**Hand-over note: visit to a distributor for cafés, bars and dessert counters**

They want a countertop electric ice shaver under their own label. Staff drop in ice cubes, press them by hand against the cutter, and the machine drops snow into a loose bowl that comes with it. Today they crush ice in blenders, which is slow and leaves lumps. They plan on 30,000 machines a year.

What they asked for:

- **Ice:** cubes up to 40 mm. One filling at least 300 cm³, for two drinks. Bowl at least 0.6 litre.
- **Output:** 50 kg of ice an hour, in short runs through a whole shift.
- **Space:** a worktop area of 450 mm front to back by 220 mm wide, bowl in place, cord not counted. Wall cupboards hang 500 mm above the worktop, and nothing may touch them at any point of use.
- **Mass:** 6 kg at most, since one person puts it away each night.
- **Supply:** 230 V, 50 Hz, earthed CEE 7/7 socket, 300 W at most because bar circuits are crowded.
- **Hand force:** staff will press with up to 50 N. Nothing may bend or break, and the machine should stand unaided while they do it.
- **Safety:** the cutter must not be driven while the loading opening is open. Fingers must not reach it through the snow outlet (ISO 13857). EN 60335-1 applies.
- **Water:** everything around the ice is wet all day. Melt water must not reach the motor or wiring, and should end up in the bowl, not on the counter.
- **Food contact:** surfaces that touch ice must meet the food-contact standard for their material.
- **Cleaning:** staff must be able to open the cutting chamber with ordinary hand tools.

The customer has no view on how it works inside. Processes and suppliers are open.

# The design

**What the brief comes down to**

Three things steer the design: a 50 N push high above the table, water beside a mains motor, and fingers near a cutter. At 30,000 a year, moulds and dies are justified for the shaped pieces.

**1. Tilt the cutter's axis by 23°**

An upright shaft with the motor below would fit under the cupboards, but its seal would sit in the floor of the wet chamber. I lay the motor back, so that its axis rises 23° toward the user. Water then collects at the barrel's lower edge, about 55 mm below the shaft's axis. A level axis also keeps the seal clear, but with the same 47° elbow the mouth would lean 43° from level and cubes would roll out. With the tilt it leans 20°.

**2. Feed with a lever on an arc**

A straight plunger gives the ice only the 50 N of the hand. A lever with its grip 146 mm from the pivot and its plate 69 mm from it gives 50 × 146/69 = 106 N. The barrel bends about the same pivot, so the plate follows its floor. The bore is 109 mm; two 40 mm cubes side by side need 89 mm across their diagonal.

The lever opens by 150°, past its dead centre, and rests there by its weight. At the other end the plate's rim lands on two lugs in the bore, with its teeth 2.8 mm short of the blades.

**3. Drive the disc directly**

A universal motor is lighter, but needs a reduction and brushes that wear through whole shifts. A four-pole induction motor turns at about 1,400 rpm and carries the disc on its 12 mm shaft. It weighs 3.0 kg, which the 6 kg limit allows.

Two stainless 420 blades stand 0.8 mm proud. They sweep π × 52² × 0.8 × 2 × 1,400 = 19 litres a minute, far above the target, so motor power sets the output.

**4. Carry the push through metal**

While ice is pressed with 50 N at the grip, the pivot pulls the hopper 110 N forward and 50 N down. About the flange's lower edge, each upper screw sees (110 × 131 + 50 × 81)/(2 × 112) = 82 N, small against the 2 kN or so with which a tightened stainless M5 clamps. Four cast spigots pass through the housing's 2.4 mm wall, so the M5 screws clamp hopper to motor and don't squeeze plastic.

The lever's tang is 16 × 7.8 mm at its root: 50 × 65 mm over about 155 mm³ gives 21 MPa, low for EN AC-44300, which yields at about 130 and endures about 60 in repeated bending.

**5. Throw the snow out, keep fingers out**

Two vanes behind the disc wipe the bore at 7.8 m/s (146.6 rad/s × 53.5 mm) and fling the snow down a chute on the bore's tangent. An open outlet this wide would need 120 mm or more of distance to the vanes. Only some 45 mm lie between barrel and bowl rim. Two 2 mm pins therefore cross the chute and leave gaps of 7.8 mm, at least 21 mm from the vanes; ISO 13857 asks for 20 mm at gaps up to 8 mm.

A spring on the lever closes a sealed switch at 43°, once the plate is inside the 47° mouth.

**6. Three barriers against water**

An O-ring and a lip seal close the back plate. A slinger and a 4 mm weep hole deal with what passes the lip. Another 4 mm hole drains the chamber's lowest point into the bowl.

**7. Put feet under the nose**

The base runs forward to the bowl's rim, with two feet 198 mm ahead of the housing's front. Lengthwise ribs as deep as the skirt carry the push back past the window and the step.

**How each piece is made**

- Housing and base: flame-retardant ABS, injection moulded, 2.4 mm walls. Side holes need slides; ribs and posts need draft.
- Hopper, lever, disc, back plate: die-cast EN AC-44300, ordered to the limits of EN 601. Cores must draw straight; pivot, shaft and seal seats are machined after casting.
- Blades: stamped, hardened, bevel ground. Switch spring: stamped and formed in 301.
- Bowl: 0.5 mm stainless 304, drawn and polished, rim rolled.
- Collar and switch cover: moulded ABS. Grip: moulded TPE. Feet: compression-moulded rubber. Label: die-cut film.

**Bought**

Motor, 6 µF capacitor, 1.5 A reset breaker (250 W at 230 V draws about 1.1 A), rocker switch, IP67 lever switch, 12 × 22 × 7 seal and 105 × 3 O-ring in food-grade NBR, slinger, guard pins, terminals, cord set and fasteners.

**Order of assembly**

1. Slinger and earth lug on the motor; motor into the housing.
2. Seal and O-ring into the back plate; plate over the shaft and screwed through the housing to the motor.
3. Blades on the disc, set by gauge; disc on the shaft, set screw tightened.
4. Guard pins and earth lug on the hopper; hopper over the disc, four screws, grommet.
5. Collar, grip and spring on the lever; lever on its pivot bolt.
6. Lever switch and cover; rocker and breaker into the housing.
7. Capacitor, terminals, cord and feet on the base; connect the wires with the base laid beside the housing, then screw it on from below.
8. Label, electrical tests, bowl.

**Check against the brief**

- 40 mm cubes: met, 109 mm bore.
- Filling of 300 cm³: met by estimate, about 390 cm³ level with the front lip, or 335 when ice from the last filling still lies between plate and blades. Ice heaped to the rim can hold the plate above the starting angle.
- Bowl of 0.6 litre: met, about 0.7.
- 50 kg/h through a shift: to be tested, with motor temperature.
- Worktop area: met, 402 × 197 mm of 450 × 220.
- Cupboards at 500 mm: met; the grip reaches about 430 mm at the top of its swing.
- Mass: met, 5.0 kg of 6.
- Supply: met at rated load, with 250 W of 300 as the motor's rated input, CEE 7/7 plug. The draw with 50 N on the grip is still to be measured, as the breaker lets 230 × 1.5 = 345 W pass; above 300 W the blades must be set lower or the motor changed.
- Strength at 50 N: met at tang and flange screws. **Missed** at the base by estimate, with 24 MPa (18 MPa with the nose feet 124 mm from the window's middle; they stand at 166 mm, and 18 × 166/124 = 24 MPa). To be tested at the motor's bearings, which take the 106 N as thrust, and at pivot, cheeks and stop lugs: with the plate on the lugs, 43 mm from the pivot, they see 50 × 146/43 = 170 N. ABS yields at about 40 MPa but endures only about 15 under a load that returns with every filling, so the base needs stronger sections beside the window before its test.
- Standing unaided at 50 N: **missed**. At 45° the push is nearly level and 390 mm above the table. I estimate rocking from 18 N and tipping at about 33 N with a full hopper; only near the end of the stroke does it stand against 50 N, and then rocked forward onto its nose feet. Those feet already stand under the bowl's rim; 42 mm further back, they would let it tip at 26 N. As drawn, the free hand must steady the housing. The handle has to sit lower against the plate, so that the push points more steeply down; its angle is to be worked out for 50 N over the whole stroke, and costs room for the hand above the mouth.
- No drive with the mouth open: met by estimate. With all tolerances the switch closes by 49°, where the gap is at most 6.2 mm. The disc coasts after the lever lifts; its stopping time is to be tested, and if a hand can reach it still turning, the motor needs a brake.
- Fingers at the outlet: met as drawn, 7.8 mm gaps at 21 mm. That leaves under 0.2 mm for the tolerances of casting and pin holes, which aren't worked out yet; thicker pins or a narrower chute must make up what is lacking.
- EN 60335-1 and water at the motor: to be tested. If snow plugs the drain, water leaves by the chute.
- Melt water into the bowl: **missed in part**. The drain drips into the bowl when it is in place. With the bowl away it drips through the base's window onto the counter, and what passes the shaft seal drips on the base behind the bowl. A lift-out drip tray must fill the window and reach back to the housing's front and sideways under the chute, which drips beside the window; it is one more piece to empty.
- Food contact: met by choice of material. EN AC-44300 holds at most 0.1% copper and 0.15% zinc, where EN 601 allows 0.6% and 0.25%; the commoner A380, with 3 to 4% copper, would miss it. Seal and O-ring are food-grade, and the rest that touches ice is stainless.
- Cleaning with hand tools: met. Three screws and one hexagon bolt free the hopper, which hangs on slack leads. Its lever can then still start the bare cutter, so a second switch must cut the motor when the flange leaves the housing; its opening needs sealing. The disc can't come out through the mouth.

Between plate and blades about 6 mm of ice stays behind for the next filling. That is the price of keeping the teeth off the blades.

The model that follows still lacks the lower handle, the second switch, the base's stronger sections and the tray. Handle, switch and sections hold up its release; the tray has to be settled before the base's mould is cut.

design.py (build123d, millimetres) builds the pieces and their assembly, and ends with product, the parts list, where each made piece names the folder of its shop programs. Its other words: bodies: what moves as one, the first standing still; joins: how the copies of a body hold; joints: a tree, each at 0 in the pose drawn; holds_by: the pair that keeps a setting, or hand, or load; flexible: thin and springy; stops: copies that meet at the end of a range; followers: pushed along until they touch; cables: drawn only; order: each copy with the way it comes from, and how far; show: about six seconds of the product at work; yearly: how many are made in a year; spec: the ratings, loads, sizes and flows of such a product; turn: leaves its place by turning. Part 1 of 2:

FILE: design.py
"""Countertop lever-feed electric ice shaver."""
from functools import cache
from math import asin, cos, degrees, radians, sin, tan

from build123d import *


# Housing
WALL = 2.4  # of housing and base
TILT = 23  # the motor's axis rises so much toward the hopper
PLINTH = 38  # top of the base under the housing
KNEE = (1, 97)  # x, z where the front starts to lean back
FACE_L, ROOF_L, HOUSING_L = 130, 133, 188
HOUSING_HALF, SIDE_LEAN, SIDE_TAPER, HOUSING_R = 78, 4.5, 3, 5
AXIS_UP = 59.5  # from the knee to the motor's axis
POSTS = [(16, 60.5, 94), (160, 33, 140)]  # x, y, z where base and housing are screwed together
ROCKER_AT, BREAKER_AT = (45, 68), (84, 56)  # x, z on the far side
ROCKER_CUT, BREAKER_HOLE = (30.4, 22.2), 10.4  # standard 30 x 22 rocker and M10 bush
LOUVRE_AT, LOUVRES, LOUVRE_L = (115, 140), 6, 50  # warm air leaves high on the far side
LABEL, LABEL_R, LABEL_BACK = (54, 72, 0.2), 3, 38

# Base
SKIRT, DECK, BASE_DRAFT = 12, 30, 1.5
BASE_SIDE = [(-213.5, 41.4), (10, 75), (176, 65)]  # x, half width; the nose ends under the bowl's rim
NOSE_R, TAIL_R, STEP_X = 34, 10, -7
WINDOW_X, WINDOW = -32, (32, 82)
SEAT_R, SEAT_H = 53.5, 1.5  # ring that centres the bowl
LEGS, LEG_D = [(-97, 52), (162, 52)], 18  # the rear legs stand clear of the skirt
LEGS += [(-198, 25)]  # under the nose, where they take the push on the lever
LEDGE_H, LEDGE_W, LEDGE_PLAY = 3, 2.2, 0.3
FOOT_D, FOOT_H, SOCKET_D, SOCKET_L = 17, 3, 13, 8
CORD_AT, CORD_D, BUSH_CUT = (140, 27), 6.8, (12, 10.8)  # standard strain-relief hole with two flats
CORD_UP = (140, -42)  # where the cord rises into the housing
RIBS_X, RIB_T, RIB_H = (-135, -75, 34, 100), 1.4, 9
SPAR_T, RAIL_T, SPAR_END, SPAR_DRAFT = 1.2, 2, 38, 0.5  # lengthwise ribs, at their lower edges: thin under the nose, thick behind the window
VENT_AT, VENTS, VENT_PITCH, VENT = (67, -16), 7, 8, (3.5, 80)  # away from the switches' tabs
CAPACITOR_AT, CAPACITOR_EAR, STRIP_AT, POLE = (122, 0), 31, (118, -48), 8

# Bowl
BOWL_X, BOWL_T = -115, 0.5
BOWL_WALL, BOWL_RADII = [(0, 0), (62, 0), (85, 43), (95, 46), (97, 46)], (30, 3, 4)  # r, z of the underside
CURL_R, CURL = 1.2, 300  # the rim is rolled under: inner radius, angle

# Hopper. Barrel frame: X runs forward along the motor's axis from the housing's face, Y up, Z to the far side.
PIVOT_X, PIVOT_Y, BEND = 81, 69, 47
BARREL_R, BARREL_T, CORE_DRAFT, CAST_DRAFT, BLEND = 57, 2.6, 1, 1.5, 1.2
RIDGE_START, RIDGE_END, RIDGE_Z = (79, 17.5), (147, 11.5), 51.8  # where the die's cores meet
FLANGE_T, FLANGE_HALF, FLANGE_UP, FLANGE_DOWN, FLANGE_R = 6.5, 61, 67, 62, 24
BOLTS = [(y, z) for y in (50, -50) for z in (-47, 47)]  # the last lies behind the chute and has a hexagon head, for a spanner
SPIGOT_D = 10  # round each bolt, through the housing's wall: the screws clamp metal on metal
CHEEK_R, CHEEK_ROOT, NEAR_CHEEK, SLOT, SLOT_BACK = 12.5, 63.5, 16, 9.6, 23
SWITCH_WALL, FAR_CHEEK, POCKETS_X = 13.5, (20, 24.5), (12, 54)
PIVOT_D, LEG_ANGLE, NOTCH = 6.1, -62, -65  # angles of the lever's leg and of the barrel's notch that clears it
STOP_R, STOP_ANGLES, STOP_T = 47.6, (49, 66), 4  # lugs that keep the plate off the blades
OUTLET_X, OUTLET_Z, HOOD_T, HOOD_Y, HOOD_SLOPE = (39, 71), (27, 54.5), 2, -60, 20  # the chute at its guard pins, and its mouth
GUARD_Y, GUARD_D, GUARD_HOLE, GUARD_L = -70, 2, 1.98, 36  # ISO 13857 allows gaps of 8 at 20 from the vanes
GUARD_PINS = [(GUARD_Y, OUTLET_Z[0] - GUARD_D / 2 + k * (OUTLET_Z[1] - OUTLET_Z[0] + GUARD_D) / 3) for k in (1, 2)]
DRAIN_X, DRAIN_D = 39, 4  # lets melt water out at the snow chamber's lowest point
WEEP_X, WEEP_D = 10.5, 4  # drains what passes the shaft seal, through back plate and barrel
WIRE_HOLE, WIRE_HOLE_D, WIRE_PITCH, HOPPER_EARTH = (61, 19.5), 5.5, 2.3, (56, 30)
COVER_T, COVER_R, COVER_ROOT, COVER_FOOT = 1.8, 14.5, 67, 53.6
COVER_TOP, COVER_SCREWS = FAR_CHEEK[1] + 0.3 + COVER_T, [(26, 63), (41, 66.5)]

# Lever, about its pivot
HANDLE, SWING, HUB_R, LEVER_HALF, BAR_T, WEB_HALF = 4.5, 150, 10.5, 9, 8, 2
COLLAR_AT, COLLAR_L, COLLAR = 81, 29, (23, 11.5)
GRIP_ROWS = [(0, 23, 13.5), (36, 25, 15.5), (72, 24.5, 15)]  # along, width, height
RIPPLES, RIPPLE_PITCH, RIPPLE_R = 7, 9, 16
TANG, TANG_L, BARBS, BARB_H = (16, 7.8), 90, (68, 80), 0.5
PLATE_R, PLATE_T, TOOTH, TEETH = 50, 5, 3, (-105, -90, -50, -35)
THROAT_R, BOSS_R, PAD_R, PAD_HALF, PAD_ANGLE = 18.5, 6.5, 8.5, 3.3, 305  # the boss beside the hub has a pad for the switch spring

# Switch spring: a bow on the lever's boss. It closes the switch once the plate is inside the mouth, and takes 1.2 of overtravel by flexing
SPRING_T, SPRING_W, SPRING_Z, SPRING_ROOT, SPRING_HOLE, SPRING_ROOM = 0.3, 9, 14.5, 5, 3.2, 12.5
BOW_R, BOW_OPENS = 10.7, 11  # outside, as it sits on the switch; free, it stands so many degrees more open
SPRING_BENDS = [(3, 46, 0.5), (BOW_R - SPRING_T, 93, 0.5), (1.2, 65, 1.5)]  # inner radius, angle, flat after it
STARTS_AT = 43  # lever angle at which the free bow closes the switch; 49 at most, where the mouth's gap is under 7

# Cutter
PROUD, PUSHER_GAP = 0.8, 2.8
DISC_X = PIVOT_X - TOOTH - PUSHER_GAP - PROUD
DISC_R, DISC_T, DISC_HUB_D, DISC_HUB_L, BED_R, VANE_R, VANE_T = 53, 4, 24, 36, 47, 53.5, 3
SHAFT_D, SHAFT_FLAT, SHAFT_END, SET_SCREW_AT = 12, 5, 9, 27.5  # the last two: depths behind the disc's face
BLADE_T, BLADE_W, BLADE_NOSE, BLADE_IN, BLADE_ANGLE, BEVEL = 1.5, 24, 6.5, 15.5, 30, 22
BLADE_OUTLINE = [(0.5 - DISC_R, 0), (-0.5, 0), (-0.5, BLADE_NOSE), (-BLADE_IN, BLADE_NOSE), (-BLADE_IN, BLADE_W), (-40, BLADE_W)]  # from the axis, back from the edge; the nose reaches over the hub
BLADE_HOLES, BLADE_SLOT, BLADE_R, MOUTH, GROOVE = [(-22, 18), (-34, 18)], (7, 4.5), 0.8, 4, 5.5

# Back plate and motor
CUP_H, CUP_T, CUP_PLAY, REGISTER_L = 36.5, 2.5, 0.5, 9
MOTOR_SCREWS, LUG_R, LUG_T = [(54, -32), (-54, 32)], 5.5, 3.6  # hold motor and back plate on the housing when the hopper is off
RING_D, RING_CORD, RING_X, RING_GAP, RING_GROOVE = 105, 3, 33, 2.4, 4  # O-ring 105 x 3 at the cup's front edge, squeezed 20% in the barrel
SEAL_D, SEAL_W, SEAL_SEAT_L, SEAL_LIP_T = 22, 7, 7.5, 1.5  # rotary shaft seal 12 x 22 x 7
SLINGER_X, SLINGER_D, SLINGER_T = 23, 28, 2
MOTOR_D, MOTOR_FRONT, MOTOR_REAR, EAR_T, EARTH_AT = 104, 18, 80, 7, -30
REGISTER_D = MOTOR_D + 0.1

# Lever switch: sealed subminiature 20 x 10 with potted leads
SWITCH_T, SWITCH_PITCH, SWITCH_Y, SWITCH_HINGE = 6.4, 9.5, 66.2, (-8.6, 7.6)
STRIP_FREE, STRIP_PRESSED, STRIP_BOTTOM, STRIP_T, STRIP_W = 12.5, 2.5, 2, 0.3, 3.6  # it switches at 5 degrees
SWITCH_TOP = SWITCH_WALL + SWITCH_T
SWITCH_X = PIVOT_X - SWITCH_HINGE[1] - (BOW_R + STRIP_T / 2 + (PIVOT_Y - SWITCH_Y - SWITCH_HINGE[0]) * sin(radians(STRIP_PRESSED))) / cos(radians(STRIP_PRESSED))
SWITCH_SCREWS = [(SWITCH_X, SWITCH_Y + s * SWITCH_PITCH / 2) for s in (-1, 1)]
HOPPER_THREADS = [(COVER_SCREWS, 3, 2.5, 8.5, 10.5), (SWITCH_SCREWS, 2, 1.6, 5.5, 6.5)]  # places, size, tap drill, depths tapped and drilled

UP = (Align.CENTER, Align.CENTER, Align.MIN)
DOWN = (Align.CENTER, Align.CENTER, Align.MAX)


def polar(r, angle):
    return Vector(r * cos(radians(angle)), r * sin(radians(angle)))


def slope(angle):
    return tan(radians(angle))


def both_sides(places):
    return [(x, s * y, *rest) for x, y, *rest in places for s in (-1, 1)]


FORWARD = Vector(-cos(radians(TILT)), 0, sin(radians(TILT)))
UPWARD = Vector(sin(radians(TILT)), 0, cos(radians(TILT)))
BARREL = Plane(Vector(KNEE[0], 0, KNEE[1]) + UPWARD * AXIS_UP, x_dir=FORWARD, z_dir=(0, 1, 0)).location
SHAFT = BARREL * Plane.YZ.location  # z along the motor's axis, x up
PIVOT = Vector(PIVOT_X, PIVOT_Y)
MOUTH_PLANE = Plane(PIVOT, x_dir=polar(1, BEND - 90), z_dir=polar(1, BEND))
HANDLE_PLANE = Plane(Vector(COLLAR_AT, HUB_R - BAR_T / 2).rotate(Axis.Z, HANDLE), x_dir=(0, 0, -1), z_dir=polar(1, HANDLE))
SIDE_NORMAL = Vector(slope(SIDE_TAPER), 1, slope(SIDE_LEAN))
PAD = Plane(polar(PAD_R, PAD_ANGLE) + (0, 0, SPRING_Z), x_dir=polar(1, PAD_ANGLE - 90), z_dir=polar(1, PAD_ANGLE) + (0, 0, slope(CORE_DRAFT)))
BLADE_PLANE = Plane((0, 0, PROUD), x_dir=(-1, 0, 0), z_dir=(0, -sin(radians(BLADE_ANGLE)), cos(radians(BLADE_ANGLE))))
BLADE_PLACES = [Rot(0, 0, a) * BLADE_PLANE.location for a in (0, 180)]


def far_side(x, z):
    y = HOUSING_HALF - x * SIDE_NORMAL.X - (z - PLINTH) * SIDE_NORMAL.Z
    return Plane((x, y, z), x_dir=(0, -SIDE_NORMAL.Z, 1), z_dir=SIDE_NORMAL)


def base_side():
    """The plane of the near wall at the cord's hole."""
    arc = Edge.make_three_point_arc(*[(x, -y) for x, y in BASE_SIDE])
    at = arc.intersect(Plane.YZ.offset(CORD_AT[0])).vertex()
    along = arc.tangent_at(Vector(at))
    out = Vector(along.Y, -along.X)
    rise = CORD_AT[1] - SKIRT
    return Plane(Vector(at.X, at.Y, CORD_AT[1]) - out * rise * slope(BASE_DRAFT), x_dir=along, z_dir=out + Vector(0, 0, slope(BASE_DRAFT)))


@cache
def housing_form(inset=0):
    knee = Vector(*KNEE)
    peak = knee + polar(FACE_L, 90 - TILT)
    with BuildPart() as form:
        with BuildSketch(Plane.XZ):
            Polygon((0, PLINTH), (HOUSING_L, PLINTH), peak + polar(ROOF_L, -TILT), peak, knee, align=None)
        extrude(amount=HOUSING_HALF + 1, both=True)
        side = far_side(0, PLINTH)
        split(bisect_by=side, keep=Keep.BOTTOM)
        split(bisect_by=Plane((0, -HOUSING_HALF, PLINTH), z_dir=(SIDE_NORMAL.X, -1, SIDE_NORMAL.Z)), keep=Keep.BOTTOM)
        fillet([e for e in form.edges() if e.center().Z > PLINTH + 1], HOUSING_R)
        if inset:
            with BuildPart(mode=Mode.SUBTRACT):
                add(offset(form.part, -inset, openings=form.faces().sort_by(Axis.Z)[0], mode=Mode.PRIVATE))
    return form.part


def housing_front_holes():
    """Cut along x, the way their slide draws"""
    with BuildSketch(Plane(SHAFT).offset(-WALL / 2)) as holes:
        Circle(MOTOR_D / 2 + 1)
        with Locations(*BOLTS):
            Circle(SPIGOT_D / 2 + 0.7)
        with Locations(*MOTOR_SCREWS):
            Circle(2.7)
        with Locations(WIRE_HOLE):
            Circle(3.2)
        with Locations((HOPPER_EARTH[0], HOPPER_EARTH[1] + 2)):
            Circle(6.8)
    return extrude(holes.sketch, amount=15, dir=(1, 0, 0), both=True, mode=Mode.PRIVATE)


def housing_side_holes():
    with BuildSketch(far_side(*ROCKER_AT).offset(-WALL / 2)) as rocker:
        Rectangle(*ROCKER_CUT)
    with BuildSketch(far_side(*BREAKER_AT).offset(-WALL / 2)) as breaker:
        Circle(BREAKER_HOLE / 2)
    with BuildSketch(far_side(*LOUVRE_AT).offset(-WALL / 2)) as louvres:
        with GridLocations(VENT_PITCH, 0, LOUVRES, 1):
            SlotOverall(LOUVRE_L, VENT[0], rotation=90)
    return extrude(rocker.sketch.faces() + breaker.sketch.faces() + louvres.sketch.faces(), amount=20, dir=(0, 1, 0), both=True, mode=Mode.PRIVATE)


def make_housing():
    with BuildPart() as bosses:
        with Locations(*both_sides(POSTS)):
            Cone(4.2, 4.7, 50, align=UP)
            Cone(1.7, 1.4, 50, align=UP, mode=Mode.SUBTRACT)
        add(housing_form(WALL / 2), mode=Mode.INTERSECT)
    with BuildPart() as housing:
        add(housing_form())
        for room in (housing_form(WALL), housing_front_holes(), housing_side_holes()):
            add(room, mode=Mode.SUBTRACT)
        add(bosses.part)
    return housing.part


def make_label():
    with BuildPart() as label:
        with BuildSketch():
            RectangleRounded(*LABEL[:2], LABEL_R)
        extrude(amount=LABEL[2])
    return label.part


@cache
def base_form(inset=0):
    with BuildSketch(Plane.XY.offset(SKIRT)) as plan:
        with BuildLine():
            near = ThreePointArc(*[(x, -y) for x, y in BASE_SIDE])
            far = ThreePointArc(*BASE_SIDE)
            Line(near @ 0, far @ 0)
            Line(near @ 1, far @ 1)
        make_face()
        fillet(plan.vertices().group_by(Axis.X)[0], NOSE_R)
        fillet(plan.vertices().group_by(Axis.X)[-1], TAIL_R)
        if inset:
            offset(amount=-inset)
    with BuildPart() as form:
        extrude(plan.sketch, amount=PLINTH - SKIRT - inset, taper=BASE_DRAFT)
        with BuildSketch(Plane.XY.offset(DECK - inset)) as nose:  # the step down to the nose, round at its corners
            with Locations((STEP_X + inset + 8, 0)):
                Rectangle(240, 200, align=(Align.MAX, Align.CENTER))
            with Locations((STEP_X + inset, 0)):
                RectangleRounded(40, 2 * (BASE_SIDE[1][1] + 0.5 - inset), 8 - inset, align=(Align.MIN, Align.CENTER), mode=Mode.SUBTRACT)
        extrude(amount=PLINTH - DECK + 1, taper=-BASE_DRAFT, mode=Mode.SUBTRACT)
    return form.part


def base_window(grow=0):
    with BuildPart() as window:
        with BuildSketch(Plane.XY.offset(SKIRT)):
            with Locations((WINDOW_X, 0)):
                RectangleRounded(WINDOW[0] + 2 * grow, WINDOW[1] + 2 * grow, 1 + grow)
        extrude(amount=DECK - SKIRT - grow / 2, taper=-0.7)
    return window.part


def base_posts(inset=0):
    with BuildPart() as posts:
        for x, y, top in both_sides(POSTS):
            height = top - PLINTH + WALL
            with Locations((x, y, top - inset)):
                Cone(7 - inset + height * slope(1), 7 - inset, height - inset + bool(inset), align=DOWN)
    return posts.part


def ledge_plan(inset, tail, corner):
    half = [(x, min(HOUSING_HALF - x * SIDE_NORMAL.X - WALL - LEDGE_PLAY, BASE_SIDE[1][1] - 1.2) - inset) for x in (WALL + LEDGE_PLAY + inset, 30, tail)]
    with BuildSketch(Plane.XY.offset(PLINTH)) as plan:
        Polygon(*[(x, -y) for x, y in half], *half[::-1], align=None)
        fillet(plan.vertices().group_by(Axis.X)[0], HOUSING_R - WALL)
        fillet(plan.vertices().group_by(Axis.X)[-1], corner)
    return plan.sketch


def base_ledge():
    """It stands inside the housing's rim: it locates the housing, keeps water off the deck and floors the overhang at the tail"""
    with BuildPart() as ledge:
        extrude(ledge_plan(0, HOUSING_L - WALL - LEDGE_PLAY, HOUSING_R - WALL), amount=LEDGE_H, taper=7)
        extrude(ledge_plan(LEDGE_W, BASE_SIDE[-1][0] - LEDGE_H, TAIL_R), amount=LEDGE_H, taper=-BASE_DRAFT, mode=Mode.SUBTRACT)
    return ledge.part


def cord_hole():
    with BuildSketch(base_side().offset(-WALL / 2)) as hole:
        Circle(BUSH_CUT[0] / 2)
        Rectangle(BUSH_CUT[0], BUSH_CUT[1], mode=Mode.INTERSECT)
    return extrude(hole.sketch, amount=8, dir=(0, 1, 0), both=True, mode=Mode.PRIVATE)


def base_spars():
    """As deep as the skirt, they carry the push on the lever from the front legs, past the window and the step, to under the housing"""
    middle_leg, _, nose_leg = LEGS
    corner = (WINDOW_X - (WINDOW[0] + WALL) / 2, (WINDOW[1] + WALL) / 2)
    rail = WINDOW[1] / 2 + WALL - RAIL_T / 2  # flush with the window's wall
    runs = [(nose_leg, corner, SPAR_T), ((WINDOW_X, rail), (SPAR_END, rail), RAIL_T), (middle_leg, (SPAR_END, middle_leg[1]), SPAR_T)]
    with BuildPart() as spars:
        with BuildSketch(Plane.XY.offset(SKIRT)):
            for start, end, width in runs:
                SlotCenterPoint((Vector(start) + Vector(end)) / 2, end, width)
        extrude(amount=PLINTH - SKIRT, taper=-SPAR_DRAFT)
        mirror(about=Plane.XZ)
    return spars.part


def make_base():
    with BuildPart() as under:
        for x in RIBS_X:
            top = (DECK if x < STEP_X else PLINTH) - WALL
            with BuildSketch(Plane.XY.offset(top)):
                with Locations((x, 0)):
                    Rectangle(RIB_T, 2 * HOUSING_HALF)
            extrude(amount=-RIB_H, taper=1)
        add(base_spars())
        add(base_form(WALL / 2), mode=Mode.INTERSECT)
    with BuildPart() as base:
        add(base_form())
        add(base_form(WALL), mode=Mode.SUBTRACT)
        add([under.part, base_ledge()])
        add(base_window(WALL))
        add(base_window(), mode=Mode.SUBTRACT)
        with BuildSketch(Plane.XZ.offset(0).shift_origin((BOWL_X, 0, DECK))):
            with Locations((SEAT_R + 1, 0)):
                Trapezoid(2, SEAT_H, 85, align=(Align.CENTER, Align.MIN))
        revolve(axis=Axis((BOWL_X, 0, 0), (0, 0, 1)))
        for x, y in both_sides(LEGS):
            height = (DECK if x < STEP_X else PLINTH) - WALL - FOOT_H
            with Locations((x, y, FOOT_H)):
                Cone(LEG_D / 2, LEG_D / 2 + height * slope(0.6), height, align=UP)
                Cone(SOCKET_D / 2, SOCKET_D / 2 - height * slope(0.6), height, align=UP, mode=Mode.SUBTRACT)
        add(base_posts())
        add(base_posts(WALL), mode=Mode.SUBTRACT)
        with Locations(*both_sides(POSTS)):
            Cylinder(2.25, WALL, align=DOWN, mode=Mode.SUBTRACT)
        for (x, y), pilot in [((CAPACITOR_AT[0], CAPACITOR_AT[1] + CAPACITOR_EAR), 2.7), *[((STRIP_AT[0], STRIP_AT[1] + s * POLE / 2), 1.7) for s in (-1, 1)]]:
            with Locations((x, y, PLINTH)):
                Cone(1.35 * pilot, 1.35 * pilot + 0.2, 10, align=DOWN)
                Cylinder(pilot / 2, 10, align=DOWN, mode=Mode.SUBTRACT)
        with BuildSketch(Plane.XY.offset(PLINTH)):
            with Locations(VENT_AT):
                with GridLocations(VENT_PITCH, 0, VENTS, 1):
                    SlotOverall(VENT[1], VENT[0], rotation=90)
            with Locations(CORD_UP):
                Circle(CORD_D / 2 + 1.5)
        extrude(amount=-WALL, mode=Mode.SUBTRACT)
        add(cord_hole(), mode=Mode.SUBTRACT)
    return base.part


def make_foot():
    with BuildPart() as foot:
        Cone(FOOT_D / 2 - 0.5, FOOT_D / 2, FOOT_H, align=UP)
        fillet(foot.edges().sort_by(Axis.Z)[0], 1)
        with Locations((0, 0, FOOT_H)):  # a hollow plug, tight in the leg
            Cylinder(SOCKET_D / 2 + 0.25, SOCKET_L, align=UP)
            chamfer(foot.edges().sort_by(Axis.Z)[-1], 1)
            Cone(3.3, 3.5, SOCKET_L, align=UP, mode=Mode.SUBTRACT)
    return foot.part


def make_bowl(flat=0):
    """With flat, the rim runs on straight so far, as it does before it is rolled."""
    with BuildPart() as bowl:
        with BuildSketch(Plane.XZ):
            with BuildLine(mode=Mode.PRIVATE):
                wall = FilletPolyline(*BOWL_WALL, radius=BOWL_RADII)
                rim = PolarLine(wall @ 1, flat, direction=wall % 1) if flat else JernArc(wall @ 1, wall % 1, CURL_R, -CURL)
            for line in (wall, rim):
                make_face(Wire(line.edges()).offset_2d(BOWL_T, side=Side.LEFT).edges())
        revolve(axis=Axis.Z)
    return bowl.part


def barrel(grow=0):
    """The elbow's outside: a slight cone, then a bend about the lever's pivot."""
    r = BARREL_R + grow
    with BuildPart() as elbow:
        with Locations(Plane.YZ):
            Cone(r + PIVOT_X * slope(CORE_DRAFT), r, PIVOT_X, align=UP)
        with BuildSketch(Plane.YZ.offset(PIVOT_X)):
            Circle(r)
        revolve(axis=Axis(PIVOT, (0, 0, 1)), revolution_arc=BEND)
    return elbow.part


def bore_radius(x):
    return BARREL_R - BARREL_T + (PIVOT_X - x) * slope(CORE_DRAFT)


def core_ridge(side):
    """A low ridge along each side of the bend, where the die's two straight cores meet"""
    with BuildPart() as ridge:
        for x, y in (RIDGE_START, RIDGE_END):
            with BuildSketch(Plane.YZ.offset(x)):
                Polygon((y, side * RIDGE_Z), (y + 20, side * (RIDGE_Z + 5.4)), (y - 34, side * (RIDGE_Z + 4.8)), align=None)
        loft()
    return ridge.part

def stop_lug(side):
    """The plate's rim lands on it, on the slope of the plate's own draft"""
    with BuildPart() as lug:
        with BuildSketch(Plane.YZ.offset(PIVOT_X)) as root:
            corners = [polar(r, side * a) for r, angles in ((STOP_R, STOP_ANGLES), (BARREL_R, STOP_ANGLES[::-1])) for a in angles]
            Polygon(*corners[::-side], align=None)
        for reach in (-STOP_T, 2):
            extrude(root.sketch, amount=reach, taper=3)
        split(bisect_by=Plane((PIVOT_X, 0, 0), z_dir=(-1, 0, side * slope(CORE_DRAFT))))
    return lug.part


@cache
def bore():
    with BuildPart() as room:
        add(barrel(-BARREL_T))
        with BuildSketch(MOUTH_PLANE):
            with Locations((PIVOT_Y, 0)):
                Circle(BARREL_R - BARREL_T)
        extrude(amount=20)
        add([feature(side) for feature in (core_ridge, stop_lug) for side in (-1, 1)], mode=Mode.SUBTRACT)
    return room.part

def cheek_outline(r, start, foot):
    """A wedge from the flange to a round end about the pivot."""
    with BuildSketch() as outline:
        with BuildLine():
            reach = PIVOT - start
            rise = degrees(asin(reach.Y / reach.length) + asin(r / reach.length))
            arc = CenterArc(PIVOT, r, 0, 90 + rise)
            Polyline(arc @ 1, start, (start.X, foot), (PIVOT_X + r, foot), arc @ 0)
        make_face()
    return outline.sketch


def lever_slot():
    """Room for the lever and its spring. Its sloping land stops the open lever; the barrel's notch lets the lever's leg in."""
    back, front, top = polar(1, 90 + HANDLE + SWING), CHEEK_R + 2, 2 * PIVOT_Y
    land = [Vector(-x, (HUB_R + x * back.X) / back.Y) for x in (SLOT_BACK + 14, SLOT_BACK)]
    rooms = []
    for points, far in (([(land[0].X, top), *land, (1 - SLOT_BACK, -20), (front, -20)], SLOT), ([(-SPRING_ROOM - 2.5, top), (-SPRING_ROOM - 0.1, -20), (front, -20)], FAR_CHEEK[0]),
                        ([(0, top), (0, 0), polar(20, NOTCH), (front, polar(20, NOTCH).Y)], SLOT)):
        with BuildPart() as room:
            with BuildSketch():
                Polygon(*points, (front, top), align=None)
            extrude(amount=30, both=True)
            for z, side in ((-SLOT, -1), (far, 1)):
                split(bisect_by=Plane((0, 0, z), z_dir=(0, slope(CORE_DRAFT), -side)))
        rooms.append(Pos(PIVOT) * room.part)
    return rooms[0] + rooms[1], rooms[2]


def outlet(grow=0):
    """The snow's way out, straight down on a tangent from the bore's far side; grown, it is the hood round it"""
    draft = CORE_DRAFT if grow else -CAST_DRAFT
    top = grow - GUARD_Y * slope(draft)
    with BuildPart() as chute:
        with BuildSketch(Plane.XZ):
            with Locations((sum(OUTLET_X) / 2, sum(OUTLET_Z) / 2)):
                RectangleRounded(OUTLET_X[1] - OUTLET_X[0] + 2 * top, OUTLET_Z[1] - OUTLET_Z[0] + 2 * top, 3 + top)
        extrude(amount=20 - GUARD_Y, taper=draft)
        if grow:
            split(bisect_by=Plane((0, HOOD_Y, 0), z_dir=(0, 1, slope(HOOD_SLOPE))))
    return chute.part


def bracket_outline():
    return cheek_outline(CHEEK_R, Vector(FLANGE_T - 1, CHEEK_ROOT), 48)


def bracket_pockets():
    """The wedge is cored out from the far side, between ribs for the cover's screws"""
    with BuildSketch(Plane.XY.offset(SWITCH_WALL)) as pockets:
        add(offset(bracket_outline(), -1.8, mode=Mode.PRIVATE))
        with Locations((POCKETS_X[0], BARREL_R + 1.2)):
            Rectangle(POCKETS_X[1] - POCKETS_X[0], 10, align=(Align.MIN, Align.MIN), mode=Mode.INTERSECT)
        with Locations(*COVER_SCREWS):
            Rectangle(6, 30, mode=Mode.SUBTRACT)
        fillet(pockets.vertices(), 1.2)
    return extrude(pockets.sketch, amount=5 - SWITCH_WALL - NEAR_CHEEK, taper=CAST_DRAFT, mode=Mode.PRIVATE)


def flange_holes():
    return [Plane.YZ.offset(-WALL) * Pos(*place) * Cone(3, WIRE_HOLE_D / 2, WALL + FLANGE_T + 0.5, align=UP, mode=Mode.PRIVATE) for place in (*BOLTS, WIRE_HOLE)]


def lugs(grow=0):
    with BuildSketch() as outline:
        for x, y in MOTOR_SCREWS:
            SlotCenterPoint((0.9 * x, 0.9 * y), (x, y), 2 * (LUG_R + grow))
    return outline.sketch


def flange_recess():
    """Behind the flange: the O-ring's lead-in, room for the back plate's lugs, and a gutter at the lowest point"""
    with BuildPart() as recess:
        Cone(bore_radius(0) + 0.8, bore_radius(0) - 0.4, 4.5, align=UP)
        extrude(lugs(0.6), amount=LUG_T + 0.2, taper=3)
        with BuildSketch():
            with Locations((-BARREL_R, 0)):
                Rectangle(20, 2 * WEEP_D)
        extrude(amount=1.5, taper=10)
    return Plane.YZ * recess.part


@cache
def hopper_casting():
    slot, notch = lever_slot()
    with BuildPart() as bracket:
        for reach in (-NEAR_CHEEK, FAR_CHEEK[1]):
            extrude(bracket_outline(), amount=reach, taper=CAST_DRAFT)
        with BuildSketch(Plane.XY.offset(SWITCH_WALL)):  # room for the switch
            with Locations((PIVOT_X - SPRING_ROOM + 0.8, PIVOT_Y)):
                Rectangle(PIVOT_X, 60, align=(Align.MAX, Align.CENTER))
        extrude(amount=20, taper=-CAST_DRAFT, mode=Mode.SUBTRACT)
        add(bracket_pockets(), mode=Mode.SUBTRACT)
        add(slot, mode=Mode.SUBTRACT)
    with BuildPart() as hopper:
        with BuildSketch(Plane.YZ):
            with Locations(((FLANGE_UP - FLANGE_DOWN) / 2, 0)):
                RectangleRounded(FLANGE_UP + FLANGE_DOWN, 2 * FLANGE_HALF, FLANGE_R)
        extrude(amount=FLANGE_T + 1, taper=-CAST_DRAFT)
        with BuildSketch(Plane.XZ):  # the face falls away from the parting
            Polygon((FLANGE_T + 0.5, 0), (FLANGE_T - 0.5, 70), (12, 70), (12, -70), (FLANGE_T - 0.5, -70), align=None)
        extrude(amount=80, both=True, mode=Mode.SUBTRACT)
        with BuildSketch(Plane.YZ.offset(FLANGE_T)):  # flat seats for the screws
            with Locations(*BOLTS):
                Circle(5.2)
        extrude(amount=-1)
        add(barrel())
        fillet([e for e in hopper.edges(Select.NEW) if e.center().X > FLANGE_T / 2], BLEND)
        add([outlet(HOOD_T), bracket.part])
        fillet([e for e in hopper.edges(Select.NEW) if e.center().Z < 0.5 - NEAR_CHEEK and e.length > PIVOT_X / 2], BLEND)
        with Locations(*[Plane.YZ * Pos(*place) for place in BOLTS]):
            Cone(SPIGOT_D / 2 - 0.1, SPIGOT_D / 2, WALL, align=DOWN)
        with Locations(Plane.XZ.shift_origin((DRAIN_X, 0, 0)).offset(BARREL_R)):  # a lip that the drain drips from
            Cone(DRAIN_D / 2 + 2.5, DRAIN_D / 2 + 1.5, 4, align=UP)
        for room in (bore(), outlet(), notch, flange_holes(), flange_recess()):
            add(room, mode=Mode.SUBTRACT)
    return hopper.part


def make_hopper():
    with BuildPart() as hopper:
        add(hopper_casting())
        with Locations(PIVOT):
            Cylinder(PIVOT_D / 2, 60, mode=Mode.SUBTRACT)
        with Locations(Plane.YZ * Pos(*HOPPER_EARTH)):
            Cylinder(2, FLANGE_T + 1, align=UP, mode=Mode.SUBTRACT)
        with Locations(Plane.XZ.shift_origin((WEEP_X, 0, 0))):
            Cylinder(WEEP_D / 2, FLANGE_DOWN, align=UP, mode=Mode.SUBTRACT)
        with Locations(Plane.XZ.shift_origin((DRAIN_X, 0, 0))):
            Cylinder(DRAIN_D / 2, FLANGE_DOWN, align=UP, mode=Mode.SUBTRACT)
        with Locations(*[Plane.YZ.offset(sum(OUTLET_X) / 2) * Pos(*place) for place in GUARD_PINS]):
            Cylinder(GUARD_HOLE / 2, GUARD_L + 2, mode=Mode.SUBTRACT)
        for places, d, core, tapped, drilled in HOPPER_THREADS:
            with Locations(*[(x, y, SWITCH_WALL) for x, y in places]):
                Cylinder(d / 2, tapped, align=DOWN, mode=Mode.SUBTRACT)
                Cylinder(core / 2, drilled, align=DOWN, mode=Mode.SUBTRACT)
    return hopper.part


def cover_form(inset=0):
    with BuildPart() as form:
        with BuildSketch(Plane.XY.offset(SWITCH_WALL)):
            add(cheek_outline(COVER_R - inset, Vector(0, COVER_ROOT - inset), 45))
        extrude(amount=COVER_TOP - SWITCH_WALL - inset, taper=1)
        if not inset:
            fillet(form.faces().sort_by(Axis.Z)[-1].edges(), COVER_T)
    return form.part


def make_switch_cover():
    with BuildPart() as cover:
        add(cover_form())
        add(cover_form(COVER_T), mode=Mode.SUBTRACT)
        for point, normal in (((FLANGE_T + 0.7, 0), (1, 0)), ((PIVOT_X + 1, 0), (-1, 0)), ((0, COVER_FOOT), (0.02, 1))):
            split(bisect_by=Plane((*point, SWITCH_WALL), z_dir=(*normal, -slope(1))))
        with Locations(*[(x, y, SWITCH_WALL) for x, y in COVER_SCREWS]):
            Cone(3, 3.2, COVER_TOP - SWITCH_WALL - 1, align=UP)
            Cone(1.85, 1.7, COVER_TOP - SWITCH_WALL, align=UP, mode=Mode.SUBTRACT)
        with Locations(PIVOT + (0, 0, COVER_TOP)):  # clears the pivot's washer
            Cylinder(7, COVER_T, align=DOWN, mode=Mode.SUBTRACT)
    return cover.part


def tang(grow=0, extra=0, barbs=()):
    """The tapered end of the lever that collar and grip are pushed on, along z from the lever's shoulder."""
    with BuildPart() as bar:
        for z, rise in [(0, 0), *[row for z in barbs for row in ((z - 0.6, 0), (z, BARB_H), (z + 5, 0))], (TANG_L + extra, 0)]:
            w, h = (size / 2 + grow - z * slope(0.55) for size in (TANG[0], TANG[1] + 2 * rise))
            edge = h - w * slope(CAST_DRAFT)
            with BuildSketch(Plane.XY.offset(z)):
                Polygon((0, h), (-w, edge), (-w, -edge), (0, -h), (w, -edge), (w, edge), align=None)
        loft(ruled=True)
    return bar.part


def lever_pocket():
    """The lever's root is cored out from the far side"""
    with BuildSketch(Plane.XY.offset(3 - LEVER_HALF)) as floor:
        Polygon((7.8, 2), (7, 7.7), (23.6, 9.2), (23.6, 7), (14.7, 2.3), (12.2, -7.6), (9.2, -7), align=None)
        fillet(floor.vertices(), 1)
    return extrude(floor.sketch, amount=LEVER_HALF + FAR_CHEEK[0], dir=(0, 0, 1), taper=-CAST_DRAFT, mode=Mode.PRIVATE)


@cache
def lever_casting():
    def along(s, h):
        return Vector(s, h).rotate(Axis.Z, HANDLE)

    with BuildSketch() as rim:
        with BuildLine():
            hub = CenterArc((0, 0), HUB_R, 90 + HANDLE, 270 + LEG_ANGLE - HANDLE)
            throat = CenterArc((0, 0), THROAT_R, -84, 84 + LEG_ANGLE)
            Line(hub @ 1, throat @ 1)
            FilletPolyline(throat @ 0, (2, -24), (17.5, -22), (12, HUB_R - BAR_T + 1), along(COLLAR_AT, HUB_R - BAR_T), along(COLLAR_AT, HUB_R), hub @ 0, radius=(1, 6, 15, 0.5, 0.5))
        make_face()
    with BuildSketch() as web:
        with BuildLine():
            FilletPolyline((3, -22), (13, -20), (12, 6), along(COLLAR_AT - 2, HUB_R - BAR_T + 1), (34, -24), (37, -60), (3, -114), radius=(1, 1, 1, 22, 30))
            Line((3, -114), (3, -22))
        make_face()
        with Locations(*[(1, y) for y in TEETH]):  # keep the ice from spinning with the disc
            Polygon((0, 5), (-1 - TOOTH, 0.6), (-1 - TOOTH, -0.6), (0, -5), (3, 0), align=None)
    with BuildSketch() as boss:
        Circle(BOSS_R)
        Rectangle(PAD_R + SPRING_Z * slope(CORE_DRAFT), 2 * PAD_HALF + 0.5, rotation=PAD_ANGLE, align=(Align.MIN, Align.CENTER))
    with BuildPart() as plate:
        with BuildSketch(Plane.XZ):
            thin = PLATE_R * slope(CORE_DRAFT)
            Polygon((0, 0), (thin, -PLATE_R), (PLATE_T - thin, -PLATE_R), (PLATE_T, 0), (PLATE_T - thin, PLATE_R), (thin, PLATE_R), align=None)
        extrude(amount=PIVOT_Y + PLATE_R + 1)
        with Locations(Plane.YZ.shift_origin((0, -PIVOT_Y, 0))):
            Cylinder(PLATE_R, 3 * PLATE_T, mode=Mode.INTERSECT)
    with BuildPart() as lever:
        for outline, half in ((rim, LEVER_HALF), (web, WEB_HALF)):
            extrude(outline.sketch, amount=half, dir=(0, 0, 1), taper=CAST_DRAFT)
        mirror(about=Plane.XY)
        extrude(boss.sketch, amount=FAR_CHEEK[0] - 0.5, dir=(0, 0, 1), taper=CORE_DRAFT)
        add(lever_pocket(), mode=Mode.SUBTRACT)
        add(plate.part)
        fillet([e for e in lever.edges(Select.NEW) if e.length > PLATE_R], BLEND)
        with Locations(HANDLE_PLANE.offset(-0.5)):
            add(tang(barbs=BARBS))
    return lever.part


def make_lever():
    with BuildPart() as lever:
        add(lever_casting())
        Cylinder(PIVOT_D / 2, 60, mode=Mode.SUBTRACT)
        with Locations(PAD):
            Cylinder(1.5, PAD_R, align=DOWN, mode=Mode.SUBTRACT)
    return lever.part


def make_switch_spring():
    with BuildPart() as spring:  # z = 0 on the pad, the origin in the screw's hole
        with BuildSketch(Plane.XZ):
            with BuildLine(mode=Mode.PRIVATE) as line:
                flat = Line((-PAD_HALF, 0), (SPRING_ROOT, 0))
                for radius, angle, length in SPRING_BENDS:
                    bend = JernArc(flat @ 1, flat % 1, radius, -angle)
                    flat = PolarLine(bend @ 1, length, direction=bend % 1)
            make_face(line.wire().offset_2d(SPRING_T, side=Side.LEFT).edges())
        extrude(amount=SPRING_W / 2, both=True)
        Cylinder(SPRING_HOLE / 2, SPRING_T, align=UP, mode=Mode.SUBTRACT)
    return spring.part


def make_collar():
    with BuildPart() as collar:
        with BuildSketch():
            RectangleRounded(*COLLAR, 2.5)
        extrude(amount=COLLAR_L, taper=0.55)
        add(tang(0.25), mode=Mode.SUBTRACT)
    return collar.part


def make_grip():
    with BuildPart() as grip:
        for z, width, height in GRIP_ROWS:
            with BuildSketch(Plane.XY.offset(COLLAR_L + z)):
                RectangleRounded(width, height, 0.42 * height)
        loft()
        fillet(grip.faces().sort_by(Axis.Z)[-1].edges(), 5.5)
        for k in range(RIPPLES):
            z = COLLAR_L + (k + 1) * RIPPLE_PITCH
            crest = grip.part.find_intersection_points(Axis((0, 20, z), (0, -1, 0)))[0][0]
            with Locations(Plane.YZ.shift_origin((0, crest.Y + RIPPLE_R - 0.4, z))):
                Cylinder(RIPPLE_R, 30, mode=Mode.SUBTRACT)
        add(tang(-0.3, 7), mode=Mode.SUBTRACT)
    return grip.part


def bed_point(back):
    """y, z on the disc of the bed that the blade is screwed against from behind, so far back from its edge."""
    p = BLADE_PLANE.from_local_coords((0, back, BLADE_T))
    return Vector(p.Y, p.Z)


def along_blade(points, start, draft):
    """A section drawn along the blade, from start out through the rim, and its twin."""
    with BuildPart() as prism:
        with BuildSketch(Plane.YZ.offset(-2)):
            Polygon(*points, align=None)
        extrude(amount=DISC_R + 4, dir=(1, 0, 0))
        split(bisect_by=Plane((start, 0, 0), z_dir=(1, 0, slope(draft))))
    return [Rot(0, 0, a) * prism.part for a in (0, 180)]


def disc_slots():
    """The shavings' way through the disc. Over the hub it is a groove, whose rear wall stops the blade's nose if it is knocked back."""
    rear = bed_point(BLADE_NOSE + 0.6).X
    return along_blade([(MOUTH + 0.3, 1), (rear - 0.2, 1), (rear + 0.3, -GROOVE), (MOUTH - 0.2, -GROOVE)], -0.6, 4)


def disc_beds():
    nose, heel = bed_point(BLADE_NOSE - 1), bed_point(BLADE_W + 4)
    return along_blade([nose, heel, (nose.X + 1, heel.Y)], BLADE_IN - 2, -3)


@cache
def disc_casting():
    toe, heel = bed_point(BLADE_NOSE + 2), bed_point(BLADE_W + 0.5)
    with BuildPart() as disc:
        Cone(DISC_R, DISC_R - DISC_T * slope(CAST_DRAFT), DISC_T, align=DOWN)
        Cone(DISC_HUB_D / 2 - 0.8, DISC_HUB_D / 2, DISC_HUB_L, align=DOWN)
        fillet(disc.edges(Select.NEW), BLEND)
        with BuildSketch(Plane.XY.offset(-DISC_T)):  # vanes that wipe the bore and fling the snow down the chute
            Rectangle(VANE_T + 1, 2 * VANE_R)
        extrude(amount=DISC_T - DISC_HUB_L + 1, taper=CORE_DRAFT)
        fillet([e for e in disc.edges(Select.NEW) if e.center().Z > 2 - DISC_HUB_L and abs(e.center().Y) < BED_R], BLEND / 2)
        with BuildSketch(Plane.XY.offset(-DISC_T)):  # pads for the blades
            with PolarLocations(0, 2):
                with Locations((BLADE_IN - 1, toe.X)):
                    Rectangle(DISC_R, toe.X - heel.X + 1.5, align=(Align.MIN, Align.MAX))
            Circle(BED_R, mode=Mode.INTERSECT)
        extrude(amount=heel.Y + DISC_T, taper=3)
        for room in (disc_beds(), disc_slots()):
            add(room, mode=Mode.SUBTRACT)
    return disc.part


def make_disc():
    with BuildPart() as disc:
        add(disc_casting())
        with Locations(*[place * Pos(x, y) for place in BLADE_PLACES for x, y in BLADE_HOLES]):
            Cylinder(2, 12, align=UP, mode=Mode.SUBTRACT)
        with Locations((0, 0, -SHAFT_END)):
            Cylinder(SHAFT_D / 2, DISC_HUB_L, align=DOWN, mode=Mode.SUBTRACT)
        with Locations(Plane.YZ.shift_origin((0, 0, -SET_SCREW_AT))):
            Cylinder(2.5, DISC_HUB_D / 2, align=UP, mode=Mode.SUBTRACT)
    return disc.part


def make_blade():
    with BuildPart() as blade:
        with BuildSketch() as outline:
            Polygon(*BLADE_OUTLINE, align=None)
            fillet(outline.vertices(), BLADE_R)
            with Locations(*BLADE_HOLES):
                SlotOverall(*BLADE_SLOT, rotation=90, mode=Mode.SUBTRACT)
        extrude(amount=BLADE_T)
        split(bisect_by=Plane((0, 0, 0), z_dir=(0, slope(BEVEL), -1)))
    return blade.part


def back_plate_casting(stock=0):
    """Stock is left in the motor's register and in the seal's seat."""
    register, seat, floor = REGISTER_D / 2 - stock, SEAL_D / 2 - stock, CUP_H - CUP_T
    lip, boss, lean = CUP_H - SEAL_LIP_T, CUP_H - SEAL_LIP_T - SEAL_SEAT_L, stock * 0.4
    with BuildPart() as plate:
        extrude(lugs(), amount=LUG_T, taper=CAST_DRAFT)
        Cylinder(REGISTER_D / 2 + 1, LUG_T, align=UP, mode=Mode.SUBTRACT)
        with BuildSketch(Plane.XZ) as section:
            Polygon((register + lean, 0), *[(bore_radius(x) - CUP_PLAY, x) for x in (0, CUP_H)], (0, CUP_H), (0, lip), (seat - lean, lip), (seat + lean, boss + 1.2), (seat + lean + 0.4, boss),
                    (SEAL_D / 2 + 3, boss), (SEAL_D / 2 + 3.5, floor), (MOTOR_D / 2 - 2.5, floor), (MOTOR_D / 2 - 1.2, floor - 1.5), (MOTOR_D / 2 - 0.6, REGISTER_L), (register - lean, REGISTER_L), align=None)
            fillet([v for v in section.vertices() if abs(v.Y - floor) < 0.1], 1.5)
        revolve(axis=Axis.Z)
    return plate.part


def make_back_plate():
    with BuildPart() as plate:
        add(back_plate_casting())
        Cylinder(SEAL_D / 2 - 2, CUP_H, align=UP, mode=Mode.SUBTRACT)
        with BuildSketch(Plane.XZ):
            with Locations((bore_radius(RING_X) - RING_GAP, RING_X)):
                Rectangle(RING_CORD, RING_GROOVE, align=(Align.MIN, Align.CENTER))
        revolve(axis=Axis.Z, mode=Mode.SUBTRACT)
        with Locations(*[(x, y, LUG_T) for x, y in MOTOR_SCREWS]):
            CounterSinkHole(2.25, 4.5, LUG_T, 90)
        with Locations(Plane.YZ.shift_origin((0, 0, WEEP_X))):
            Cylinder(WEEP_D / 2, BARREL_R, align=DOWN, mode=Mode.SUBTRACT)
    return plate.part


# Bought parts
def make_motor():
    with BuildPart() as motor:  # z = 0 on the front of its ears
        Cylinder(MOTOR_D / 2, MOTOR_REAR, align=DOWN)
        Cylinder(MOTOR_D / 2, WALL + REGISTER_L - 1, align=UP)
        Cylinder(MOTOR_D / 2 - 3, MOTOR_FRONT, align=UP)
        fillet(motor.edges().group_by(Axis.Z)[0] + motor.edges().group_by(Axis.Z)[-1], 7)
        with Locations((0, 0, -MOTOR_REAR - 6)):  # bearing seats
            Cylinder(19, MOTOR_REAR + MOTOR_FRONT + 12, align=UP)
        with BuildSketch():
            for places, width, d in ((BOLTS, 16.5, 5), (MOTOR_SCREWS, 9, 4)):
                for place in places:
                    SlotCenterPoint((0, 0), place, width)
                with Locations(*places):
                    Circle(d / 2, mode=Mode.SUBTRACT)
        extrude(amount=-EAR_T)
        with Locations((EARTH_AT, 0, -MOTOR_REAR - 2)):
            Cylinder(4.5, 2, align=UP)
            Cylinder(2, 9, align=UP, mode=Mode.SUBTRACT)
        with Locations((0, 0, -MOTOR_REAR)):
            Cylinder(SHAFT_D / 2 + 0.03, 2 * MOTOR_REAR, align=UP, mode=Mode.SUBTRACT)
    return motor.part


def make_motor_shaft():
    with BuildPart() as shaft:
        tip = DISC_X - SHAFT_END + WALL
        with Locations((0, 0, tip)):
            Cylinder(SHAFT_D / 2 - 0.01, tip + MOTOR_REAR, align=DOWN)
            chamfer(shaft.edges().sort_by(Axis.Z)[-1], 1)
            with Locations((SHAFT_FLAT + 2, 0, 0)):
                Box(4, SHAFT_D, DISC_HUB_L - SHAFT_END - 1, align=DOWN, mode=Mode.SUBTRACT)
    return shaft.part


def turned(*points):
    with BuildPart() as part:
        with BuildSketch(Plane.XZ):
            Polygon(*points, align=None)
        revolve(axis=Axis.Z)
    return part.part


def make_seal():
    r, out = SHAFT_D / 2, SEAL_D / 2
    return turned((r + 1.5, 0), (out, 0), (out, SEAL_W), (out - 1.3, SEAL_W), (out - 1.3, 2), (r + 2.2, 2), (r + 2.2, 6.6), (r + 1.5, 6.6), (r - 0.01, 5), (r + 1.4, 2))

def make_screw(d, length, head_d, head_h, tapping=False):
    with BuildPart() as screw:
        Cylinder(head_d / 2, head_h, align=UP)
        fillet(screw.edges().sort_by(Axis.Z)[-1], 0.5 * head_h)
        Cylinder(d / 2, length, align=DOWN)
        chamfer(screw.edges().sort_by(Axis.Z)[0], (0.4 if tapping else 0.12) * d)
        with BuildSketch(Plane.XY.offset(head_h)):
            Rectangle(0.5 * head_d, 0.2 * d)
            Rectangle(0.2 * d, 0.5 * head_d)
        extrude(amount=-0.6 * head_h, mode=Mode.SUBTRACT)
    return screw.part


def make_motor_screw():
    with BuildPart() as screw:
        Cone(2, 4.48, 2.48, align=DOWN)
        Cylinder(2, 12, align=DOWN)
        with BuildSketch():
            RegularPolygon(1.25, 6, major_radius=False)
        extrude(amount=-1.5, mode=Mode.SUBTRACT)
    return screw.part


def make_pivot_bolt():
    with BuildPart() as bolt:
        Cylinder(5.25, 3.3, align=UP)
        fillet(bolt.edges().sort_by(Axis.Z)[-1], 2.8)
        Cylinder(3, 50, align=DOWN)
        with BuildSketch(Plane.XY.offset(3.3)):
            RegularPolygon(2, 6, major_radius=False)
        extrude(amount=-2.1, mode=Mode.SUBTRACT)
    return bolt.part


def make_flange_bolt():
    with BuildPart() as bolt:
        with BuildSketch():
            RegularPolygon(4, 6, major_radius=False)
        extrude(amount=3.5)
        Cylinder(2.5, 16, align=DOWN)
        chamfer(bolt.edges().sort_by(Axis.Z)[0], 0.6)
    return bolt.part


def make_guard_pin():
    with BuildPart() as pin:
        Cylinder(GUARD_D / 2, GUARD_L, align=UP)
        chamfer(pin.edges().filter_by(GeomType.CIRCLE), 0.2)
    return pin.part

def make_set_screw():
    with BuildPart() as screw:
        Cylinder(2.5, 6, align=DOWN)
        chamfer(screw.edges().sort_by(Axis.Z)[0], 0.6)
        with BuildSketch():
            RegularPolygon(1.25, 6, major_radius=False)
        extrude(amount=-2.5, mode=Mode.SUBTRACT)
    return screw.part


def make_nut(d, flats, height, collar=0):
    with BuildPart() as nut:
        with BuildSketch():
            RegularPolygon(flats / 2, 6, major_radius=False)
        extrude(amount=height)
        Cylinder(flats / 2 - 0.3, height + collar, align=UP)
        Cylinder(d / 2, height + collar, align=UP, mode=Mode.SUBTRACT)
    return nut.part


def make_washer(bore, d, t):
    return turned((bore / 2, 0), (d / 2, 0), (d / 2, t), (bore / 2, t))


def make_lever_switch():
    with BuildPart() as case:
        with Locations((0, 2.2)):
            Box(19.8, 10.2, SWITCH_T, align=UP)
        with Locations((0, -5)):  # the potting that the leads come out of
            Box(18.5, 4.4, SWITCH_T, align=UP)
        with GridLocations(SWITCH_PITCH, 0, 2, 1):
            Cylinder(2.35 / 2, SWITCH_T, align=UP, mode=Mode.SUBTRACT)
        with Locations((*SWITCH_HINGE, SWITCH_T / 2)):
            Cylinder(0.65, STRIP_W + 0.2, mode=Mode.SUBTRACT)
    return case.part


def make_switch_strip():
    with BuildPart() as strip:
        Cylinder(0.6, STRIP_W)
        Box(16, STRIP_T, STRIP_W, align=(Align.MIN, Align.CENTER, Align.CENTER))
    return strip.part


def make_main_switch():
    with BuildPart() as switch:
        Box(32, 25, 2.2, align=UP)
        Box(29.9, 21.9, 17, align=DOWN)
        with BuildSketch(Plane.XZ):  # snap wedges
            Polygon((14.9, -WALL), (15.7, -WALL - 0.2), (14.9, -11), align=None)
            mirror(about=Plane.YZ)
        extrude(amount=5, both=True)
        with Locations((0, 0, -5.7)):
            Box(27.9, 20.5, 8, align=UP, mode=Mode.SUBTRACT)
        with Locations(Plane.XZ.shift_origin((0, 0, 1.1))):
            Cylinder(0.65, 21.4, mode=Mode.SUBTRACT)
        with Locations((0, 0, -17), (10, 0, -17)):
            Box(0.8, 6.3, 9, align=DOWN)
    return switch.part


def make_rocker():
    with BuildPart() as rocker:
        with BuildSketch(Plane.XZ):
            Polygon((0, 1.4), (-13.3, 3.3), (-13.5, -2), (13.5, -2), (13.3, 3.3), align=None)
        extrude(amount=10.1, both=True)
        with Locations(Plane.XZ):
            Cylinder(0.6, 21.3)
    return rocker.part


def make_breaker():
    with BuildPart() as breaker:  # z = 0 on the inside of the wall
        Box(14, 28, 30, align=DOWN)
        Cylinder(5, 9, align=UP)
        Cylinder(3.2, 13, align=UP)
        with Locations((0, -8, -30), (0, 8, -30)):
            Box(6.3, 0.8, 9, align=DOWN)
    return breaker.part


def make_capacitor():
    with BuildPart() as capacitor:
        Box(50, 37, 25, align=UP)
        with Locations((CAPACITOR_EAR - 1, 0)):
            Box(12, 12, 2.5, align=UP)
        with Locations((CAPACITOR_EAR, 0)):
            Cylinder(2.15, 2.5, align=UP, mode=Mode.SUBTRACT)
    return capacitor.part


def make_terminal_strip():
    with BuildPart() as strip:
        Box(23, 16.5, 6.4, align=UP)
        with GridLocations(POLE, 8.4, 3, 2):
            Cylinder(3, 13, align=UP)
        with GridLocations(POLE, 0, 2, 1):
            Cylinder(1.35, 6.4, align=UP, mode=Mode.SUBTRACT)
        with Locations(*[Plane.XZ.shift_origin((k * POLE, 0, 3.4)) for k in (-1, 0, 1)]):
            Cylinder(2.2, 17, mode=Mode.SUBTRACT)
    return strip.part


def make_earth_lug():
    with BuildPart() as lug:
        add(make_washer(4.3, 8, 0.75))
        with Locations((4.5, 0)):
            Box(3, 2.8, 0.75, align=UP)
        with Locations((6, 0)):  # the crimp barrel is bent up
            Cylinder(1.7, 10, align=UP)
    return lug.part


def make_bush():
    with BuildPart() as bush:
        add(turned((CORD_D / 2, 6.4), (6.7, 6.4), (7.5, 5.6), (7.5, 0), (5.85, 0), (5.85, -WALL - 0.1), (6.5, -WALL - 0.1), (5.1, -9.6), (CORD_D / 2, -9.6)))
        with Locations((0, -10.3), (0, 10.3)):
            Box(20, 10, 10, align=DOWN, mode=Mode.SUBTRACT)
    return bush.part


def make_grommet():
    r = WIRE_HOLE_D / 2
    with BuildPart() as grommet:
        add(turned((0, 1), (r + 1, 1), (r + 1, 0), (r + 0.4, 0), (r + 0.4, -FLANGE_T), (r - 0.2, -FLANGE_T - WALL - 1), (0, -FLANGE_T - WALL - 1)))
        with GridLocations(0, WIRE_PITCH, 1, 2):  # each bore grips one lead
            Cylinder(0.85, 4 * FLANGE_T, mode=Mode.SUBTRACT)
    return grommet.part


def make_plug():
    with BuildPart() as plug:  # angled CEE 7/7; the pins point to -z, the cord leaves along y
        with BuildSketch():
            Circle(18.4)
            with Locations((-18.4, 0), (18.4, 0)):
                Rectangle(5, 5.4, mode=Mode.SUBTRACT)
            with Locations((0, -20.2), (0, 20.2)):
                Rectangle(9, 10, mode=Mode.SUBTRACT)
        extrude(amount=17.5)
        add(turned((0, 17.5), (18.4, 17.5), (18.4, 20), (10, 33), (0, 33)))
        for y, width, height, z in ((0, 22, 15, 25.5), (36, 14, 13, 26)):
            with BuildSketch(Plane.XZ.offset(-y)):
                with Locations((0, z)):
                    RectangleRounded(width, height, 4)
        loft()
        with Locations(Plane.ZX.shift_origin((0, 0, 26)).offset(36)):  # ribbed bend relief
            Cylinder(4.6, 15, align=UP)
            for k in range(4):
                with Locations((0, 0, 2.6 + 3.7 * k)):
                    Cylinder(6.4 - 0.3 * k, 2.4)
    return plug.part


def make_plug_contacts():
    with BuildPart() as contacts:
        with GridLocations(19, 0, 2, 1):
            Cylinder(2.4, 19, align=DOWN)
        fillet(contacts.edges().group_by(Axis.Z)[0], 1.7)
        with Locations((0, -15.6, 1), (0, 15.6, 1)):
            Box(5, 0.8, 16.5, align=UP)
    return contacts.part


LEVER = BARREL * Pos(PIVOT)
DISC = SHAFT * Pos(0, 0, DISC_X)
MOTOR = SHAFT * Pos(0, 0, -WALL)
EARTHS = [place * Rot(180, 0, -90) for place in (MOTOR * Pos(EARTH_AT, 0, -MOTOR_REAR - 2), SHAFT * Pos(*HOPPER_EARTH))]
SWITCH = BARREL * Plane((SWITCH_X, SWITCH_Y, SWITCH_TOP), x_dir=(0, 1, 0), z_dir=(0, 0, -1)).location
SWITCH_STRIP = SWITCH * Pos(*SWITCH_HINGE, SWITCH_T / 2) * Rot(0, 0, STRIP_PRESSED)
MAIN_SWITCH = far_side(*ROCKER_AT).location
ROCKER = MAIN_SWITCH * Pos(0, 0, 1.1) * Rot(0, -8, 0)
BREAKER = far_side(*BREAKER_AT).offset(-WALL).location
CAPACITOR = Pos(*CAPACITOR_AT, PLINTH) * Rot(0, 0, 90)
STRIP = Pos(*STRIP_AT, PLINTH) * Rot(0, 0, 90)
BUSH = base_side().location
PLUG = Pos(-158, -107, 31.7) * Rot(0, 0, -105) * Rot(-140, 0, 0) * Rot(0, 0, 180)

if __name__ == "__main__":
    blade, foot, motor_screw, guard_pin = make_blade(), make_foot(), make_motor_screw(), make_guard_pin()
    flange_screw, blade_screw, cover_screw, switch_screw = make_screw(5, 16, 9.5, 3.7), make_screw(4, 8, 8, 3.1), make_screw(3, 20, 5.6, 2.4), make_screw(2, 10, 4, 1.6)
    base_screw, strip_screw = make_screw(4.2, 16, 8, 3.4, True), make_screw(2.2, 13, 4.2, 1.8, True)
    blade_washer, tube = make_washer(4.3, 9, 0.8), make_washer(2.8, 4.4, 12.5)
    flange_washer, earth_washer, earth_screw, lug = make_washer(5.1, 9.2, 1.2), make_washer(4.1, 7.6, 0.9), make_screw(4, 6, 8, 3.1), make_earth_lug()
    blade_holes = [DISC * place * Pos(x, y) * Rot(180, 0, 0) for place in BLADE_PLACES for x, y in BLADE_HOLES]
